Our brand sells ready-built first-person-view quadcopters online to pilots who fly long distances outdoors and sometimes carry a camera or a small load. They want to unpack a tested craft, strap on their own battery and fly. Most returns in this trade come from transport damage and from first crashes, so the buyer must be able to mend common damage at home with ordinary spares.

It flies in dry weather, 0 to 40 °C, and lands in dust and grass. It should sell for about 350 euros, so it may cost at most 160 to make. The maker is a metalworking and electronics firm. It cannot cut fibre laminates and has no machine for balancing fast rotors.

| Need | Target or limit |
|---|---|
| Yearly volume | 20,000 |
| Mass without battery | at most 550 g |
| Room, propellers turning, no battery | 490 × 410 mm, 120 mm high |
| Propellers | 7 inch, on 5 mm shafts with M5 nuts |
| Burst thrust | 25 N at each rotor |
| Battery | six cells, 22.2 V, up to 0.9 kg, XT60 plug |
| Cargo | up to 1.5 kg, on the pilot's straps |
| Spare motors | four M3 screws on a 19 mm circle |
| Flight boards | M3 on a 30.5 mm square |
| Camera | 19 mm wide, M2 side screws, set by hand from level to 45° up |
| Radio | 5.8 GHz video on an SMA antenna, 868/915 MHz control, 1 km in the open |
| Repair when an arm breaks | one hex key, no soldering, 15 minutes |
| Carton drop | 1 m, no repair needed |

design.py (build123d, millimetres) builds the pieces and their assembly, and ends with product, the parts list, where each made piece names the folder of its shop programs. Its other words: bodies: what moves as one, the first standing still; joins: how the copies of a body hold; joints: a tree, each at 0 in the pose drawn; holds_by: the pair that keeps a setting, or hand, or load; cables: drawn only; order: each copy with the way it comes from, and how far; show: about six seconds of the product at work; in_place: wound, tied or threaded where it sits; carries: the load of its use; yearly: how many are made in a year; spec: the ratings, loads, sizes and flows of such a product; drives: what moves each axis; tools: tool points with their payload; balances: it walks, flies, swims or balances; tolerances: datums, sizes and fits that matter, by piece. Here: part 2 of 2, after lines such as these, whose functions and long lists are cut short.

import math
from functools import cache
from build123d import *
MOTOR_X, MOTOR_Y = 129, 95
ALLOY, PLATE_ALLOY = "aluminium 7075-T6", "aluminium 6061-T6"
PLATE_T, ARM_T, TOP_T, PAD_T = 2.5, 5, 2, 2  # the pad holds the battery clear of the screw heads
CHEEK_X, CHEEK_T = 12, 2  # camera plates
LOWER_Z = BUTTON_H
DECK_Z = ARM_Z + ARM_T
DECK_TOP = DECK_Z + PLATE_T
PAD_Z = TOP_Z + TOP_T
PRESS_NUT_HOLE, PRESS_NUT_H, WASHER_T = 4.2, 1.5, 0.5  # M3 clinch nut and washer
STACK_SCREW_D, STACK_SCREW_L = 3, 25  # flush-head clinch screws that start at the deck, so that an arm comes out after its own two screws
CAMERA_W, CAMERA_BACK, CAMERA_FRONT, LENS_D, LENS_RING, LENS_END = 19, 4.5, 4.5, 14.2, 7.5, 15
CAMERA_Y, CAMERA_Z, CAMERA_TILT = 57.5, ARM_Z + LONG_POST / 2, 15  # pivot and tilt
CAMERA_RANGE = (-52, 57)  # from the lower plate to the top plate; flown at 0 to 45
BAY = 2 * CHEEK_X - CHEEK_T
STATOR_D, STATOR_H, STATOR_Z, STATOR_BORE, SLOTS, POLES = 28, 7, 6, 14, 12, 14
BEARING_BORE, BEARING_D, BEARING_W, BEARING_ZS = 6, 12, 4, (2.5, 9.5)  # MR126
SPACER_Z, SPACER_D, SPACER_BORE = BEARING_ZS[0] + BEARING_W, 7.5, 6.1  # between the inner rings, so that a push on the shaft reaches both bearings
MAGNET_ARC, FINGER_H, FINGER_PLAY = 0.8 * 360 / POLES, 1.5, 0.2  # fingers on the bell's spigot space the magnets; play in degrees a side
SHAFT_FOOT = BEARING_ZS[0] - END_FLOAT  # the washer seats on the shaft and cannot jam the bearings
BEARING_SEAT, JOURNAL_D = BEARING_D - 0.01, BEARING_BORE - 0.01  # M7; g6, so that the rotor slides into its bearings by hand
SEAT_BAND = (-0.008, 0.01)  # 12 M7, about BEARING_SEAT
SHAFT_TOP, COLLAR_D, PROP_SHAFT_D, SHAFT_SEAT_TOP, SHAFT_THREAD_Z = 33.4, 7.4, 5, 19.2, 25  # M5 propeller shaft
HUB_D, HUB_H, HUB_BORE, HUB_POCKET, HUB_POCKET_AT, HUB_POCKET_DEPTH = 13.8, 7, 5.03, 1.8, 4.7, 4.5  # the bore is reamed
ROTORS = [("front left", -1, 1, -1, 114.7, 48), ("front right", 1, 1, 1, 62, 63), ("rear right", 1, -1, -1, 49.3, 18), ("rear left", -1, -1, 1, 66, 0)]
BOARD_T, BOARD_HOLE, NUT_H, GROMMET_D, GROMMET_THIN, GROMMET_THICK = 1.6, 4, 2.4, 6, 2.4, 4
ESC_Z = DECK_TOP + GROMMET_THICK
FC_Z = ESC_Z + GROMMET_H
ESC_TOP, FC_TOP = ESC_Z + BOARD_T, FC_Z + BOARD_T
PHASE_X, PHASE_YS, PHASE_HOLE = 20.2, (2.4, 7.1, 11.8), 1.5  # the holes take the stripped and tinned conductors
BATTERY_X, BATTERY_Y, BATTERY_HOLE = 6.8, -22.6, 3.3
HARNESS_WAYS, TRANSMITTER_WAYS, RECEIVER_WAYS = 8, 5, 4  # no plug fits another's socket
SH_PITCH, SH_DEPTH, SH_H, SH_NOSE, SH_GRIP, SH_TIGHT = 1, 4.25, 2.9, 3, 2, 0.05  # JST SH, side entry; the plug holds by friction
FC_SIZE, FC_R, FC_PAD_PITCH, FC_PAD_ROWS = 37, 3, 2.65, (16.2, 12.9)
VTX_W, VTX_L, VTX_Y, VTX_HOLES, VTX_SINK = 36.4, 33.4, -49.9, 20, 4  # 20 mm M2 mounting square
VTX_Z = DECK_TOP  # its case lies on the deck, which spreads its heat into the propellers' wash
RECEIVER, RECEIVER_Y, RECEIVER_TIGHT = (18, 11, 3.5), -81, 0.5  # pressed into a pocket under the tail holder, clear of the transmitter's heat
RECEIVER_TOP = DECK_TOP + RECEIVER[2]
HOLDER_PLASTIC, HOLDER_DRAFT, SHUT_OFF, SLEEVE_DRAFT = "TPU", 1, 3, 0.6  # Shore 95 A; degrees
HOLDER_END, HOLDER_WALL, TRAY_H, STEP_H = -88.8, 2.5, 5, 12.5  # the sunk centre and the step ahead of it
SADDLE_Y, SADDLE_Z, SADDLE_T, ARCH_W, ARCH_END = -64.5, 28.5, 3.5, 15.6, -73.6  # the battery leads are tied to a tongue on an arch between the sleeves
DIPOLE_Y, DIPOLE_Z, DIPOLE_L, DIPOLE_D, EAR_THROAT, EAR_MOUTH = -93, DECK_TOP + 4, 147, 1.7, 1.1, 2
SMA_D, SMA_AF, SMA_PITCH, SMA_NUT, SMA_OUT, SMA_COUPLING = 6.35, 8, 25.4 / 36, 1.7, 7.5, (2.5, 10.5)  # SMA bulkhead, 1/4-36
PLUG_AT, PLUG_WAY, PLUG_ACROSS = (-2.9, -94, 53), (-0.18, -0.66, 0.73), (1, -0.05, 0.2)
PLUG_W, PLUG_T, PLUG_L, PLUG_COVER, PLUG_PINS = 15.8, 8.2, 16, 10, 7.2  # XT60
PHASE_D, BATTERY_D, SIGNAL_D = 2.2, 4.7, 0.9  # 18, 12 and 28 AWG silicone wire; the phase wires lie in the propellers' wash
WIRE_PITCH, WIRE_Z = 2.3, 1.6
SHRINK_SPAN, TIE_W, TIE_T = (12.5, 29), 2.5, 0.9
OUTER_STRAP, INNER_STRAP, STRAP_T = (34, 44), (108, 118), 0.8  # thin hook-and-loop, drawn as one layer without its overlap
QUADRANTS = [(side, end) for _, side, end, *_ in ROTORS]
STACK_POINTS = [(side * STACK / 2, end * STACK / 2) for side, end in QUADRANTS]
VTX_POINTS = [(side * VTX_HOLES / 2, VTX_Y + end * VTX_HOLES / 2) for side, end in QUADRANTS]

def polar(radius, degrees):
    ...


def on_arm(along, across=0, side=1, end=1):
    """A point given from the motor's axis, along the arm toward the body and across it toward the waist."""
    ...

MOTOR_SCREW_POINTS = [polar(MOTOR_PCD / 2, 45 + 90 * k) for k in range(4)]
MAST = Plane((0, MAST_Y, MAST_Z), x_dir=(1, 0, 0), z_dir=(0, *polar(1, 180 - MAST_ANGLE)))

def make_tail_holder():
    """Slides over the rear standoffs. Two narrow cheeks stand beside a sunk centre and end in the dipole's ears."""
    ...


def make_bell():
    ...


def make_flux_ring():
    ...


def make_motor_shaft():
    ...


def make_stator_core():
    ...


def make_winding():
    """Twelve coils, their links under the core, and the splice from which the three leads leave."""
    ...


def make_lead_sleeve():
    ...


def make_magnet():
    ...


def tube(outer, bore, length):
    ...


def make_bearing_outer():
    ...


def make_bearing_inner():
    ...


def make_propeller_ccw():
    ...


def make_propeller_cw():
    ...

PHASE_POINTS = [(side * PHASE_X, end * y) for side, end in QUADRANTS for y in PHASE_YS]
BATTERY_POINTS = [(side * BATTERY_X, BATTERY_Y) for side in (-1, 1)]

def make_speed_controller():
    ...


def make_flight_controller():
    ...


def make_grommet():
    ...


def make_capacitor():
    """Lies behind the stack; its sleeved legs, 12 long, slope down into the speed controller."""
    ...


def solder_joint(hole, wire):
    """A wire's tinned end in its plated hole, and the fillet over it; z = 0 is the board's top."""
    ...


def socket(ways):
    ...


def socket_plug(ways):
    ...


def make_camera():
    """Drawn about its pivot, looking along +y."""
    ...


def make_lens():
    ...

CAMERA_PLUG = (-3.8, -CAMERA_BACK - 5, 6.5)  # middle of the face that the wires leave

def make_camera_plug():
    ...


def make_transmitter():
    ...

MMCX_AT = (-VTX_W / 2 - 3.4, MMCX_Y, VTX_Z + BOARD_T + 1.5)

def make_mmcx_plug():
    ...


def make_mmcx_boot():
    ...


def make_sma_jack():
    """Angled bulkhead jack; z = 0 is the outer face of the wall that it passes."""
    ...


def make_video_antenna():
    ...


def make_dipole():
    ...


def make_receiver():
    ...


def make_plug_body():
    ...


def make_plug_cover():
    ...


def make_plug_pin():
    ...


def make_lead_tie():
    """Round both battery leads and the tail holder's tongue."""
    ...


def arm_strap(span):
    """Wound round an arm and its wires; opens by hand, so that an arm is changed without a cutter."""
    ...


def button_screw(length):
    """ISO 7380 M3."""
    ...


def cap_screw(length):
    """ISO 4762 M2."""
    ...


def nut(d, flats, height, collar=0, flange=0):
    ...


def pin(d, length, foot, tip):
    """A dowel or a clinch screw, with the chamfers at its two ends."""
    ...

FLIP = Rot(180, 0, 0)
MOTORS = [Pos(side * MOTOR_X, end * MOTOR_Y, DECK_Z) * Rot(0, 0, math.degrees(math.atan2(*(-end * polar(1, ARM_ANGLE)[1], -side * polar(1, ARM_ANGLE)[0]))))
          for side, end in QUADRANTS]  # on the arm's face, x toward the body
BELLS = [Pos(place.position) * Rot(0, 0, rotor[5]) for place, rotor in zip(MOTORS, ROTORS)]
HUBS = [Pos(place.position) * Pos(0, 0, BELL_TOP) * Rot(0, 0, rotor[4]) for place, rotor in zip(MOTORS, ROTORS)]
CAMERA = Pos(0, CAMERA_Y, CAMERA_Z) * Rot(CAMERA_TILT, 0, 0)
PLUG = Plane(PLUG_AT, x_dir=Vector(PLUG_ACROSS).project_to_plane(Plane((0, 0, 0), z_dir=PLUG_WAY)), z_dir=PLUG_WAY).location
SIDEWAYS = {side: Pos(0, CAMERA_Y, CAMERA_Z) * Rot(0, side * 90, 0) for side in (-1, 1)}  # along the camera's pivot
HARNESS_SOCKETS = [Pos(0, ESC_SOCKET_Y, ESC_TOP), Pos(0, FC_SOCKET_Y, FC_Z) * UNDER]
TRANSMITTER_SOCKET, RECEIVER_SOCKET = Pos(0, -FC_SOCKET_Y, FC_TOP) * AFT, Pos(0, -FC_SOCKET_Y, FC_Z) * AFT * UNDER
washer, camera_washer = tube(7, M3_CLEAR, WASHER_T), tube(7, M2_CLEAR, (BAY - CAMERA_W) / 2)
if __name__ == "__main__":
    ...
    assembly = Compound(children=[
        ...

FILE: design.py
        *[place * Pos(x, y, -ARM_T) * FLIP * button_screw(8) for place in MOTORS for x, y in MOTOR_SCREW_POINTS],  # Motor screw
        *[place * make_stator_core() for place in MOTORS],  # Stator core
        *[place * make_winding() for place in MOTORS],  # Winding
        *[place * make_lead_sleeve() for place in MOTORS],  # Lead sleeve
        *[place * Pos(0, 0, z) * make_bearing_outer() for place in MOTORS for z in BEARING_ZS],  # Bearing outer ring
        *[place * Pos(0, 0, z) * make_bearing_inner() for place in MOTORS for z in BEARING_ZS],  # Bearing inner ring
        *[place * Pos(0, 0, SPACER_Z) * tube(SPACER_D, SPACER_BORE, BEARING_ZS[1] - SPACER_Z) for place in MOTORS],  # Bearing spacer
        *[place * make_motor_shaft() for place in BELLS],  # Motor shaft
        *[place * make_bell() for place in BELLS],  # Bell
        *[place * make_flux_ring() for place in BELLS],  # Flux ring
        *[place * Rot(0, 0, k * 360 / POLES - MAGNET_ARC / 2) * make_magnet() for place in BELLS for k in range(POLES)],  # Magnet
        *[place * Pos(0, 0, SHAFT_FOOT) * FLIP * washer for place in BELLS],  # Shaft washer
        *[place * Pos(0, 0, SHAFT_FOOT - WASHER_T) * FLIP * button_screw(6) for place in BELLS],  # Shaft screw
        *[place * make_propeller_cw() for place in HUBS[0::2]],  # Propeller CW
        *[place * make_propeller_ccw() for place in HUBS[1::2]],  # Propeller CCW
        *[place * Pos(0, 0, HUB_H) * nut(PROP_SHAFT_D, 8, 4.6, 1.8, 11.8) for place in HUBS],  # Propeller nut
        *[place * arm_strap(OUTER_STRAP) for place in MOTORS],  # Outer strap
        *[place * arm_strap(INNER_STRAP) for place in MOTORS],  # Inner strap
        *[Pos(x, y, DECK_Z) * pin(STACK_SCREW_D, STACK_SCREW_L, 0, 0.35) for x, y in STACK_POINTS],  # Stack screw
        *[Pos(x, y, z - GROMMET_THICK) * make_grommet() for z in (ESC_Z, FC_Z) for x, y in STACK_POINTS],  # Grommet
        Pos(0, 0, ESC_Z) * make_speed_controller(),  # Speed controller-1
        *[Pos(x, y, ESC_TOP) * solder_joint(PHASE_HOLE, PHASE_D) for x, y in PHASE_POINTS],  # Phase joint
        *[Pos(x, y, ESC_TOP) * solder_joint(BATTERY_HOLE, BATTERY_D) for x, y in BATTERY_POINTS],  # Battery joint
        Pos(0, 0, FC_Z) * make_flight_controller(),  # Flight controller-1
        *[Pos(x, y, FC_TOP + GROMMET_THIN) * nut(3, 5.5, NUT_H, 1.6) for x, y in STACK_POINTS],  # Stack lock nut
        *[place * socket(HARNESS_WAYS) for place in HARNESS_SOCKETS],  # Harness socket
        *[place * socket_plug(HARNESS_WAYS) for place in HARNESS_SOCKETS],  # Harness plug
        TRANSMITTER_SOCKET * socket(TRANSMITTER_WAYS),  # Transmitter socket-1
        TRANSMITTER_SOCKET * socket_plug(TRANSMITTER_WAYS),  # Transmitter plug-1
        RECEIVER_SOCKET * socket(RECEIVER_WAYS),  # Receiver socket-1
        RECEIVER_SOCKET * socket_plug(RECEIVER_WAYS),  # Receiver plug-1
        Pos(0, 0, 0) * make_capacitor(),  # Capacitor-1
        CAMERA * make_camera(),  # Camera-1
        CAMERA * make_lens(),  # Lens-1
        CAMERA * make_camera_plug(),  # Camera plug-1
        *[SIDEWAYS[side] * Pos(0, 0, CAMERA_W / 2) * camera_washer for side in (-1, 1)],  # Camera washer
        *[SIDEWAYS[side] * Pos(0, 0, BAY / 2 + CHEEK_T) * cap_screw(8) for side in (-1, 1)],  # Camera screw
        Pos(0, RECEIVER_Y, RECEIVER_TOP) * make_receiver(),  # Receiver-1
        *[Pos(x, y, DECK_Z) * FLIP * cap_screw(6) for x, y in VTX_POINTS],  # Transmitter screw
        Pos(0, VTX_Y, VTX_Z) * make_transmitter(),  # Video transmitter-1
        Pos(MMCX_AT) * make_mmcx_plug(),  # MMCX plug-1
        Pos(MMCX_AT) * make_mmcx_boot(),  # MMCX boot-1
        Pos(0, 0, DECK_TOP) * make_tail_holder(),  # Tail holder-1
        Pos(0, 0, 0) * make_lead_tie(),  # Lead tie-1
        MAST.location * make_sma_jack(),  # SMA jack-1
        MAST.location * nut(SMA_D, SMA_AF, SMA_NUT),  # SMA nut-1
        MAST.location * make_video_antenna(),  # Video antenna-1
        Pos(0, DIPOLE_Y, DIPOLE_Z) * make_dipole(),  # Dipole-1
        PLUG * make_plug_cover(),  # Plug cover-1
        PLUG * make_plug_body(),  # Battery plug-1
        *[PLUG * Pos(side * PLUG_PINS / 2, 0, PLUG_COVER + PLUG_L / 2) * make_plug_pin() for side in (-1, 1)],  # Plug pin
    ])


# ================= Wiring =================
# Rails
#   Battery  6 cells, 22.2 V (25.2 V full), 15 A in a hover, 42 A with full cargo: keyed XT60, two 12 AWG leads tied to the tail holder, speed controller, with 1000 uF
#            and two flat-clamp surge diodes (32.5 V at 40 A each) across its inlet; the transistors bear 40 V, the converters 36 V.
#            The board carries 80 A, all four motors at their rating. The plug bears 60 A for good, to which the flight controller, reading the shunt,
#            limits the mean; it passes bursts of 170 A for seconds. Like all craft of its kind it has no fuse.
#            Pulling the plug cuts every drive; the radio's arming switch and the link-loss failsafe stop them through the throttle lines.
#   10 V, 0.3 A and 3.3 V, 0.1 A: regulators on the speed controller, for its gate drivers and processors.
#   9 V, 1.5 A: converter on the flight controller, fed through the harness; the video transmitter takes 0.9 A.
#   5 V, 1 A: converter on the flight controller, for camera and receiver; 3.3 V from it for processor and sensors.
# Loads
#   Motors 1 to 4, each up to 20 A steady and 42 A for seconds: one three-phase bridge, and the stator's own three 18 AWG leads (silicone, 200 C)
#            along the arm. No brake or encoder: back EMF is sensed.
#   Harness, 8-way plugs: battery, ground, current, telemetry, throttle 1 to 4.
#   Camera, plugged at its back: 5 V, ground, video.  Receiver, 4-way plug: 5 V, ground, two serial lines; coaxial lead to the dipole.
#   Video transmitter, 5-way plug: 9 V, two grounds, video, control; coaxial lead from its MMCX plug to the SMA jack.

def headings(points, first, last):
    inner = ((b - a).normalized() * (c - b).length + (c - b).normalized() * (b - a).length for a, b, c in zip(points, points[1:], points[2:]))
    return [way.normalized() for way in (Vector(first), *inner, Vector(last))]


def cable(d, colour, points, first, last, starts_on="frame"):
    """A wire through points, leaving along first and arriving along last."""
    points = [Vector(p) for p in points]
    return {"d": d, "finish": colour + " rubber", "through": [[starts_on if k == 0 else "frame", [round(v, 2) for v in p], [round(v, 3) for v in way]]
                                                              for k, (p, way) in enumerate(zip(points, headings(points, first, last)))]}


def ribbon(colours, points, first, last):
    """Signal wires side by side along one way."""
    points = [Vector(p) for p in points]
    across = [Vector(way.Y, -way.X).normalized() * SH_PITCH for way in headings(points, first, last)]
    return [cable(SIGNAL_D, colour, [p + step * (k - (len(colours) - 1) / 2) for p, step in zip(points, across)], first, last) for k, colour in enumerate(colours)]


def plug_back(socket_place):
    return (socket_place * Pos(0, SH_GRIP, SH_H / 2)).position


def phase_wire(side, end, lane):
    """Lane 0 lies toward the waist and swings widest, to the pad nearest the middle."""
    across, pad_z = (1 - lane) * WIRE_PITCH, ESC_TOP + PHASE_D / 2 + 0.05
    run = [(*on_arm(along, across, side, end), DECK_Z + WIRE_Z) for along in (SHRINK_SPAN[0], 20, SHRINK_SPAN[1], 40, 70, 98, 110, INNER_STRAP[1] - 2, INNER_STRAP[1])]
    loop = [[(31.8, 23.5, 10.9), (30, 19.1, 11.9), (30.1, 10.2, 15.5), (28.3, 6.1, 17.3), (24.4, 3.1, 18.3)],
            [(29.9, 24.9, 11.3), (28.2, 19.9, 13.4), (28.1, 14.6, 15.7), (26.3, 10.1, 17.6), (23.2, 7.7, 18.3)],
            [(27.6, 25.4, 12.3), (26.4, 21, 14.7), (25.5, 16.9, 17), (23.6, 13.9, 18.2)]][lane]
    points = run + [(side * x, end * y, z) for x, y, z in [*loop, (PHASE_X, PHASE_YS[lane], pad_z)]]
    return cable(PHASE_D, "black", points, Vector(run[1]) - Vector(run[0]), (-side, -end * 0.3 * (lane == 2), 0))


LEAD_WAY = [(6.9, -30, 21), (8, -38.3, 24.8), (7.3, -45, 28.6), (5.2, -52, 30.6), (3, -58.5, 31)]
LEAD_RISE = [(2.6, -70.8, 31.8), (2.6, -79.3, 36.6)]


def battery_lead(side, colour):
    mouth = lambda z: (PLUG * Pos(side * (BATTERY_D + 1) / 2, 0, z)).position
    way = [(BATTERY_X, BATTERY_Y, ESC_TOP + BATTERY_D / 2), *LEAD_WAY, (BATTERY_D / 2, SADDLE_Y, SADDLE_Z + BATTERY_D / 2), *LEAD_RISE]
    return cable(BATTERY_D, colour, [*((side * x, y, z) for x, y, z in way), mouth(-7), mouth(0), mouth(4)], (0, -1, 0), PLUG_WAY)


def harness_wire(x, colour):
    low, high = (plug_back(place) for place in HARNESS_SOCKETS)
    bow = [(28 + y, (low.Z + high.Z) / 2 + z) for y, z in (polar(2.8, angle) for angle in range(-90, 91, 45))]
    loop = [(low.Y, low.Z), (25.5, low.Z - 0.6), *bow, (24, high.Z + 0.5), (high.Y, high.Z)]
    return cable(0.7, colour, [(x, y, z) for y, z in loop], (0, 1, 0), (0, -1, 0))


CAMERA_PADS = [(3 * FC_PAD_PITCH, FC_PAD_ROWS[1]), (3 * FC_PAD_PITCH, FC_PAD_ROWS[0]), (4 * FC_PAD_PITCH, FC_PAD_ROWS[0])]


def camera_wire(k, colour):
    x, y = CAMERA_PADS[k]
    start = (CAMERA * Pos(CAMERA_PLUG) * Pos((k + 0.5) * 1.25, 0.8, 0)).position
    slack = [(start.X + 0.3 * (n + 1) + 0.1 * n * n, y, z) for n, (y, z) in enumerate([(44.2, 21), (43.4, 15.5), (39, 12), (34.8, 16), (34.2, 23)])]  # for the whole tilt
    points = [start, *slack, (k * 1.5 + 3, 30, 28), (k * 1.9 + 5.3, 22, 28), (x, y + 3, FC_TOP + 2), (x, y, FC_TOP + SIGNAL_D / 2)]
    return cable(SIGNAL_D, colour, points, (0, *polar(1, 180 + CAMERA_TILT)), (0, -1, -0.6), "camera")


TRANSMITTER_WAY = [(1.5, -24.5, 28), (5.5, -29.5, 31), (9, -34.5, 31.5), (16, -36.5, 29), (20.5, -41, 23.5), (21, -47, 18), (19.5, -52, 15)]
RECEIVER_WAY = [(-1, -24, 23.5), (-5.5, -28, 28), (-8, -34, 30), (-12.5, -41, 29.5), (-13, -50, 26), (-11, -58, 22), (-5, -64, 20.5), (-2.2, -70, 17.6), (-1.8, -74.5, 16)]
COAX_WAY = [(-19.8, -65.4, 14.8), (-17.9, -66.4, 14.8), (-11.8, -65.7, 14.6), (-5.8, -63.9, 14.3), (1.5, -64.2, 15.3), (4.6, -66, 19.2), (3.4, -69.6, 22.8), (0.9, -73.2, 24.3)]

CABLES = [
    *[phase_wire(side, end, lane) for side, end in QUADRANTS for lane in range(3)],
    battery_lead(1, "#c8202c"), battery_lead(-1, "black"),
    *[harness_wire((k - 3.5) * SH_PITCH, colour) for k, colour in enumerate(["red", "black", "white", "grey", "grey", "grey", "grey", "grey"])],
    *[camera_wire(k, colour) for k, colour in enumerate(["black", "red", "yellow"])],
    *ribbon(["#601418", "black", "#303030", "#303030"], [plug_back(RECEIVER_SOCKET), *RECEIVER_WAY, (-1.8, RECEIVER_Y + 3, RECEIVER_TOP + SIGNAL_D / 2)], (0, -1, 0), (0, -1, 0)),
    *ribbon(["black", "black", "#d85020", "#e8a020", "red"], [plug_back(TRANSMITTER_SOCKET), *TRANSMITTER_WAY, (16, -57, VTX_Z + BOARD_T + SIGNAL_D / 2)], (0, -1, 0), (-0.6, -1, -0.1)),
    cable(1.4, "black", [Vector(MMCX_AT) - (0, 11.5, 0), *COAX_WAY, (MAST.location * Pos(0, 5, -HOLDER_WALL - 3.8)).position], (0, -1, 0), -MAST.y_dir),
    cable(1.1, "black", [(0, DIPOLE_Y + 4, DIPOLE_Z), (0, RECEIVER_Y - 3, RECEIVER_TOP + 0.55)], (0, 1, 0), (0, 1, 0)),
]


# ================= Product =================

def copies(name, count, first=1):
    return [f"{name}-{k}" for k in range(first, first + count)]


def of_motor(name, motor, each=1):
    return copies(name, each, (motor - 1) * each + 1)


def put(what, way=(0, 0, 1), travel=40):
    return {"put": [what] if isinstance(what, str) else what, "from": list(way), "travel": travel}


def thread(male, d, pitch, start, end):
    return {"male": male, "d": d, "pitch": pitch, "from": list(start), "to": list(end)}


def made(folder, material, finish, *threads):
    return {"folder": folder, "material": material, "finish": finish, **({"threads": list(threads)} if threads else {})}


def bought(name, finish, material, grams, *threads):
    return {"bought": name, "finish": finish, "material": material, "grams": grams, **({"threads": list(threads)} if threads else {})}


BELOW = (0, 0, -1)
BATTERY_KG, CARGO_KG, CARGO_Y = 0.9, 1.5, 13  # the cargo hangs where it balances the battery
MOTOR_NUMBERS = range(1, len(ROTORS) + 1)
FC_SOCKETS = ["Harness socket-2", "Transmitter socket-1", "Receiver socket-1"]
PROPELLERS = ["Propeller CW-1", "Propeller CCW-1", "Propeller CW-2", "Propeller CCW-2"]
ANODISED = "black anodised"
SMOKE = "#858682 plastic"  # the propellers are smoke-tinted and translucent
WOUND_STATOR = "wound motor stator 2807, 12 slots, 1300 rpm/V, 22.2 V 1000 W, with sleeved leads"
FPV_CAMERA = "FPV camera 19 mm, analogue, 5 V 0.6 W, with lens and plug"
XT60, PIGTAIL, BEARING = "XT60H plug, male, 60 A, with cover", "coaxial pigtail plug MMCX, angled", "ball bearing MR126ZZ 6x12x4"


def motor_steps(m):
    """The glued rotor is spun and balanced to G6.3 with putty in the ring's lip below the magnets"""
    lower, upper = zip(of_motor("Bearing outer ring", m, 2), of_motor("Bearing inner ring", m, 2))
    return [{"group": f"stator {m}", "steps": [{"put": [f"Motor base-{m}"]}, put(list(upper)), put(f"Bearing spacer-{m}", BELOW), put(list(lower), BELOW),
                                               put([f"Stator core-{m}", f"Winding-{m}", f"Lead sleeve-{m}"])]},
            {"group": f"rotor {m}", "steps": [{"put": [f"Bell-{m}"]}, put(f"Motor shaft-{m}", BELOW), put(f"Flux ring-{m}", BELOW), put(of_motor("Magnet", m, POLES), BELOW)]},
            {"group": f"motor {m}", "steps": [{"put": [f"@stator {m}"]}, put(f"@rotor {m}"), put(f"Shaft washer-{m}", BELOW), put(f"Shaft screw-{m}", BELOW)]}]


product = {
    "name": "7-inch FPV quadcopter",
    "yearly": 20000,
    "pieces": {
        "Lower plate": made("lower_plate", ALLOY, ANODISED),
        "Deck": made("deck", PLATE_ALLOY, ANODISED),
        "Top plate": made("top_plate", ALLOY, ANODISED),
        "Arm": made("arm", ALLOY, ANODISED),
        "Arm key": made("arm_key", ALLOY, ANODISED),
        "Camera plate": made("camera_plate", ALLOY, ANODISED),
        "Long standoff": made("long_standoff", PLATE_ALLOY, ANODISED),
        "Short standoff": made("short_standoff", PLATE_ALLOY, ANODISED),
        "Battery pad": made("battery_pad", "rubber EPDM", "#18181a rubber"),
        "Tail holder": made("tail_holder", HOLDER_PLASTIC, "black plastic"),
        "Motor base": made("motor_base", ALLOY, ANODISED),
        "Bell": made("bell", ALLOY, ANODISED),
        "Flux ring": made("flux_ring", "mild steel S235", "blackened steel"),
        "Motor shaft": made("motor_shaft", "stainless steel 420", "stainless steel"),
        "Propeller CW": made("propeller_cw", "PC", SMOKE),
        "Propeller CCW": made("propeller_ccw", "PC", SMOKE),
        "Speed controller": made("speed_controller", "FR4", "black plastic"),
        "Flight controller": made("flight_controller", "FR4", "black plastic"),
        "Stator core": bought(WOUND_STATOR, "#30342f paint", "electrical steel M270-35A", 12),
        "Winding": bought(WOUND_STATOR, "copper", "copper", 12),
        "Lead sleeve": bought(WOUND_STATOR, "black plastic", "HDPE", 0.2),  # polyolefin shrink sleeve
        "Magnet": bought("arc magnet N52H 7x5.3x1.1", "chrome", "neodymium", 0.3),
        "Bearing outer ring": bought(BEARING, "steel", "bearing steel 100Cr6", 1.2),
        "Bearing inner ring": bought(BEARING, "steel", "bearing steel 100Cr6", 0.5),
        "Bearing spacer": bought("precision bearing spacer 6x7.5x3", "steel", "stainless steel 303", 0.35),
        "Propeller nut": bought("propeller lock nut M5, flanged, low, nylon insert", "blackened steel", "steel", 2.2, thread(False, 5, 0.8, (0, 0, 0), (0, 0, 6.4))),
        # every screw in metal goes in with medium thread lock
        "Press nut": {"bought": "CLINCH M3", "finish": "blackened steel"},
        "Arm screw": {"bought": "ISO7380 M3x12", "finish": "stainless steel"},
        "Standoff screw": {"bought": "ISO7380 M3x8"},
        "Top screw": {"bought": "ISO7380 M3x8", "finish": "stainless steel"},
        "Motor screw": {"bought": "ISO7380 M3x8"},
        "Shaft screw": {"bought": "ISO7380 M3x6"},
        "Shaft washer": {"bought": "ISO7089 M3"},
        "Stack screw": {"bought": f"STUD M3x{STACK_SCREW_L}", "finish": "blackened steel"},
        "Key pin": {"bought": "ISO2338 2.5x10"},
        "Stack lock nut": {"bought": "ISO10511 M3", "finish": "blackened steel"},
        "Camera screw": {"bought": "ISO4762 M2x8"},
        "Transmitter screw": {"bought": "ISO4762 M2x6"},
        "Camera washer": bought("nylon friction washer 7x2.2x1.5", "black plastic", "PA6", 0.06),
        "Grommet": bought("silicone damping grommet M3 for 4 mm holes", "#3a2a48 rubber", "silicone", 0.14),
        "Phase joint": bought("solder SAC305, on an 18 AWG lead", "chrome", "tin", 0.12),
        "Battery joint": bought("solder SAC305, on a 12 AWG lead", "chrome", "tin", 0.8),
        **{f"{name} {half}": bought(f"JST SH {half}, {ways} ways, keyed", "black plastic", "PA6", 0.02 * ways) for half in ("socket", "plug")
           for name, ways in (("Harness", HARNESS_WAYS), ("Transmitter", TRANSMITTER_WAYS), ("Receiver", RECEIVER_WAYS))},
        "Capacitor": bought("electrolytic capacitor 1000uF 35V low ESR 10x20", "#12452f plastic", "aluminium", 3),
        "Camera": bought(FPV_CAMERA, "black plastic", "ABS", 8, *[thread(False, 2, 0.4, (s * CAMERA_W / 2, 0, 0), (s * (CAMERA_W / 2 - 5), 0, 0)) for s in (-1, 1)]),
        "Lens": bought(FPV_CAMERA, "clear", "glass", 0.3),
        "Camera plug": bought(FPV_CAMERA, "#e6e2d0 plastic", "PA6", 0.2),
        "Video transmitter": bought("video transmitter 5.8 GHz, 9 V 8 W, in an aluminium case with heat sink", "black paint", "aluminium", 20,
                                    *[thread(False, 2, 0.4, (x, y - VTX_Y, 0), (x, y - VTX_Y, 4)) for x, y in VTX_POINTS]),
        "MMCX plug": bought(PIGTAIL, "brass", "brass", 0.7),
        "MMCX boot": bought(PIGTAIL, "black plastic", "HDPE", 0.1),  # polyolefin shrink sleeve
        "SMA jack": bought("SMA bulkhead jack, angled", "brass", "brass", 3.5, thread(True, SMA_D, SMA_PITCH, (0, 0, -1), (0, 0, SMA_OUT))),
        "SMA nut": bought("SMA panel nut 1/4-36", "brass", "brass", 0.35, thread(False, SMA_D, SMA_PITCH, (0, 0, 0), (0, 0, SMA_NUT))),
        "Video antenna": bought("antenna 5.8 GHz, circular, SMA, 97 mm", "black plastic", "ABS", 11, thread(False, SMA_D, SMA_PITCH, (0, 0, SMA_COUPLING[0]), (0, 0, SMA_OUT))),
        "Dipole": bought("T dipole antenna 868/915 MHz", "black plastic", "PVC", 3.5),
        "Receiver": bought("radio receiver 868/915 MHz, 5 V 0.5 W, in shrink sleeve", "#1c2430 plastic", "FR4", 1.5),
        "Battery plug": bought(XT60, "#e8b020 plastic", "PA6", 1.5),
        "Plug cover": bought(XT60, "#55565a plastic", "PA6", 1),
        "Plug pin": bought(XT60, "brass", "brass", 0.45),
        "Outer strap": bought("hook-and-loop cable tie 10 mm, thin", "#1a1a1a rubber", "fabric", 0.4),
        "Lead tie": bought("cable tie 2.5 mm", "black plastic", "PA6", 0.15),
        "Inner strap": bought("hook-and-loop cable tie 10 mm, thin", "#1a1a1a rubber", "fabric", 0.4),
    },
    "bodies": {
        "frame": [],
        **{f"rotor {name}": [*(f"{piece}-{m}" for piece in ("Motor shaft", "Bearing spacer", "Bell", "Flux ring", "Shaft washer", "Shaft screw", "Propeller nut")), PROPELLERS[m - 1],
                             *of_motor("Magnet", m, POLES), *of_motor("Bearing inner ring", m, 2)] for m, (name, *_) in zip(MOTOR_NUMBERS, ROTORS)},
        "camera": ["Camera-1", "Lens-1", "Camera plug-1", *copies("Camera screw", 2)],
    },

    "joins": [
        *[[copy, "Deck-1", "press"] for copy in copies("Press nut", 8) + copies("Stack screw", 4)],
        *[[copy, "Arm key-1", "press"] for copy in copies("Key pin", 2)],
        ["Battery pad-1", "Top plate-1", "glue"],
        *[join for m in MOTOR_NUMBERS for join in (
            [f"Stator core-{m}", f"Motor base-{m}", "glue"], [f"Bell-{m}", f"Motor shaft-{m}", "press"], [f"Flux ring-{m}", f"Bell-{m}", "glue"],
            *[[ring, f"Motor base-{m}", "press"] for ring in of_motor("Bearing outer ring", m, 2)],  # with retaining compound for 150 C, which holds them in the warm base
            *[[magnet, f"Flux ring-{m}", "glue"] for magnet in of_motor("Magnet", m, POLES)],
            [f"Outer strap-{m}", f"Arm-{m}", "tie"], [f"Inner strap-{m}", f"Arm-{m}", "tie"])],
        ["Capacitor-1", "Speed controller-1", "solder"],  # its can is bedded between the tied battery leads in silicone
        *[[copy, "Speed controller-1", "solder"] for copy in [*copies("Phase joint", 12), *copies("Battery joint", 2), "Harness socket-1"]],
        *[[copy, "Flight controller-1", "solder"] for copy in FC_SOCKETS],
        *[[copy.replace("socket", "plug"), copy, "press"] for copy in ["Harness socket-1", *FC_SOCKETS]],
        ["Receiver-1", "Tail holder-1", "press"],
        *[["Tail holder-1", post, "press"] for post in copies("Short standoff", 2)], ["Lead tie-1", "Tail holder-1", "tie"],
        ["MMCX plug-1", "Video transmitter-1", "press"],  # the plug's own spring ring snaps into the socket
        ["Dipole-1", "Tail holder-1", "snap"],
    ],
    "joints": [
        *[{"name": name, "type": "hinge", "on": "frame", "moves": f"rotor {name}", "at": [side * MOTOR_X, end * MOTOR_Y, DECK_Z + STATOR_Z], "axis": [0, 0, sense]}
          for name, side, end, sense, *_ in ROTORS],
        {"name": "camera tilt", "type": "hinge", "on": "frame", "moves": "camera", "at": [0, CAMERA_Y, CAMERA_Z], "axis": [1, 0, 0],
         "range": [CAMERA_RANGE[0] - CAMERA_TILT, CAMERA_RANGE[1] - CAMERA_TILT], "holds_by": ["Camera washer-1", "Camera-1"]},
    ],
    # 7.3 mN m/A at 20 and 42 A; 21,500 rpm
    "drives": [{"joint": name, "by": [f"Stator core-{m}", f"Flux ring-{m}"], "rated": 0.15, "peak": 0.31, "speed": 21500 * 6, "brake": False} for m, (name, *_) in zip(MOTOR_NUMBERS, ROTORS)],
    # rated payload 2.4 kg: the battery on the pad, and 1.5 kg of cargo under the lower plate; the pilot straps both on, and they are not part of the craft
    "tools": [{"on": "Battery pad-1", "at": [0, -15, PAD_Z + PAD_T], "payload_kg": BATTERY_KG}, {"on": "Lower plate-1", "at": [0, CARGO_Y, LOWER_Z], "payload_kg": CARGO_KG}],
    "carries": [{"on": ["Battery pad-1"], "newtons": 10 * BATTERY_KG}, {"on": ["Lower plate-1"], "newtons": 10 * CARGO_KG}],
    "tolerances": {"Motor base": {"features": [{"at": [BEARING_SEAT / 2, 0, z + BEARING_W / 2], "size": list(SEAT_BAND)} for z in BEARING_ZS]}},
    "balances": True,
    "cables": CABLES,
    "order": [
        *[step for m in MOTOR_NUMBERS for step in motor_steps(m)],
        {"group": "key", "steps": [{"put": ["Arm key-1"]}, put(copies("Key pin", 2))]},
        {"group": "deck", "steps": [{"put": ["Deck-1"]}, put(copies("Press nut", 8)), put(copies("Stack screw", 4), BELOW)]},
        # the battery leads are soldered on the bench, with the board preheated
        {"group": "speed controller", "steps": [{"put": ["Speed controller-1"]}, put("Harness socket-1"), put(copies("Battery joint", 2)),
                                                put(["Plug cover-1", "Battery plug-1", *copies("Plug pin", 2)]), put("Capacitor-1"), put(copies("Grommet", 4), BELOW)]},
        {"group": "flight controller", "steps": [{"put": ["Flight controller-1"]}, put(["Harness socket-2", "Receiver socket-1"], BELOW), put("Transmitter socket-1"),
                                                 put(copies("Grommet", 4, 5), BELOW)]},
        {"group": "camera", "steps": [{"put": ["Camera-1", "Lens-1", "Camera plug-1"]},
                                      *[put(f"{piece}-{k}", (side, 0, 0)) for k, side in ((1, -1), (2, 1)) for piece in ("Camera washer", "Camera plate", "Camera screw")]]},
        {"group": "tail", "steps": [{"put": ["Tail holder-1"]}, put("Dipole-1"), put("SMA jack-1", -MAST.z_dir), put("SMA nut-1", MAST.z_dir),
                                    put("Video antenna-1", MAST.z_dir), put("Receiver-1", BELOW)]},
        {"put": ["Lower plate-1"]}, put("@key"), *[put(arm) for arm in copies("Arm", 4)], put("@deck"), put(copies("Arm screw", 8), BELOW),
        *[step for post, screw in zip(copies("Long standoff", 4) + copies("Short standoff", 4), copies("Standoff screw", 8)) for step in (put(post), put(screw, BELOW))],
        *[step for m in MOTOR_NUMBERS for step in (put(f"@motor {m}"), put(of_motor("Motor screw", m, 4), BELOW))],
        put("Video transmitter-1"), put(copies("Transmitter screw", 4), BELOW),
        put("@tail"), put(["MMCX plug-1", "MMCX boot-1"], (-1, 0, 0), 12),
        put("@speed controller"), put(copies("Phase joint", 12)),
        {"put": [*copies("Outer strap", 4), *copies("Inner strap", 4), "Lead tie-1"], "in_place": "tied"},
        put("@flight controller"), put(copies("Stack lock nut", 4)), put(copies("Harness plug", 2), (0, 1, 0), 60),
        *[{"put": [copy], "path": [[0, -SH_NOSE - 1, 0], [0, 0, 30]]} for copy in ("Receiver plug-1", "Transmitter plug-1")],
        put("@camera"),
        put("Top plate-1"), put(copies("Top screw", 8)), put("Battery pad-1"),
        put(PROPELLERS), put(copies("Propeller nut", 4)),
    ],
    "show": [
        {"move": {"camera tilt": 45 - CAMERA_TILT}, "seconds": 0.8}, {"move": {"camera tilt": 10}, "seconds": 0.6},
        {"move": {name: 360 for name, *_ in ROTORS}, "seconds": 1.4},
        {"move": {name: 3240 for name, *_ in ROTORS}, "seconds": 3.2, "steady": True},
    ],
    "spec": {"grams": 550, "volts": 22.2,
             "loads": [{"on": f"Motor base-{m}", "newtons": 25, "way": [0, 0, 1]} for m in MOTOR_NUMBERS]  # burst thrust
             + [{"on": "Battery pad-1", "newtons": 65, "way": [0, 0, -1]}, {"on": "Lower plate-1", "newtons": 50, "way": [0, 0, -1]}]},  # battery and cargo under that thrust
}
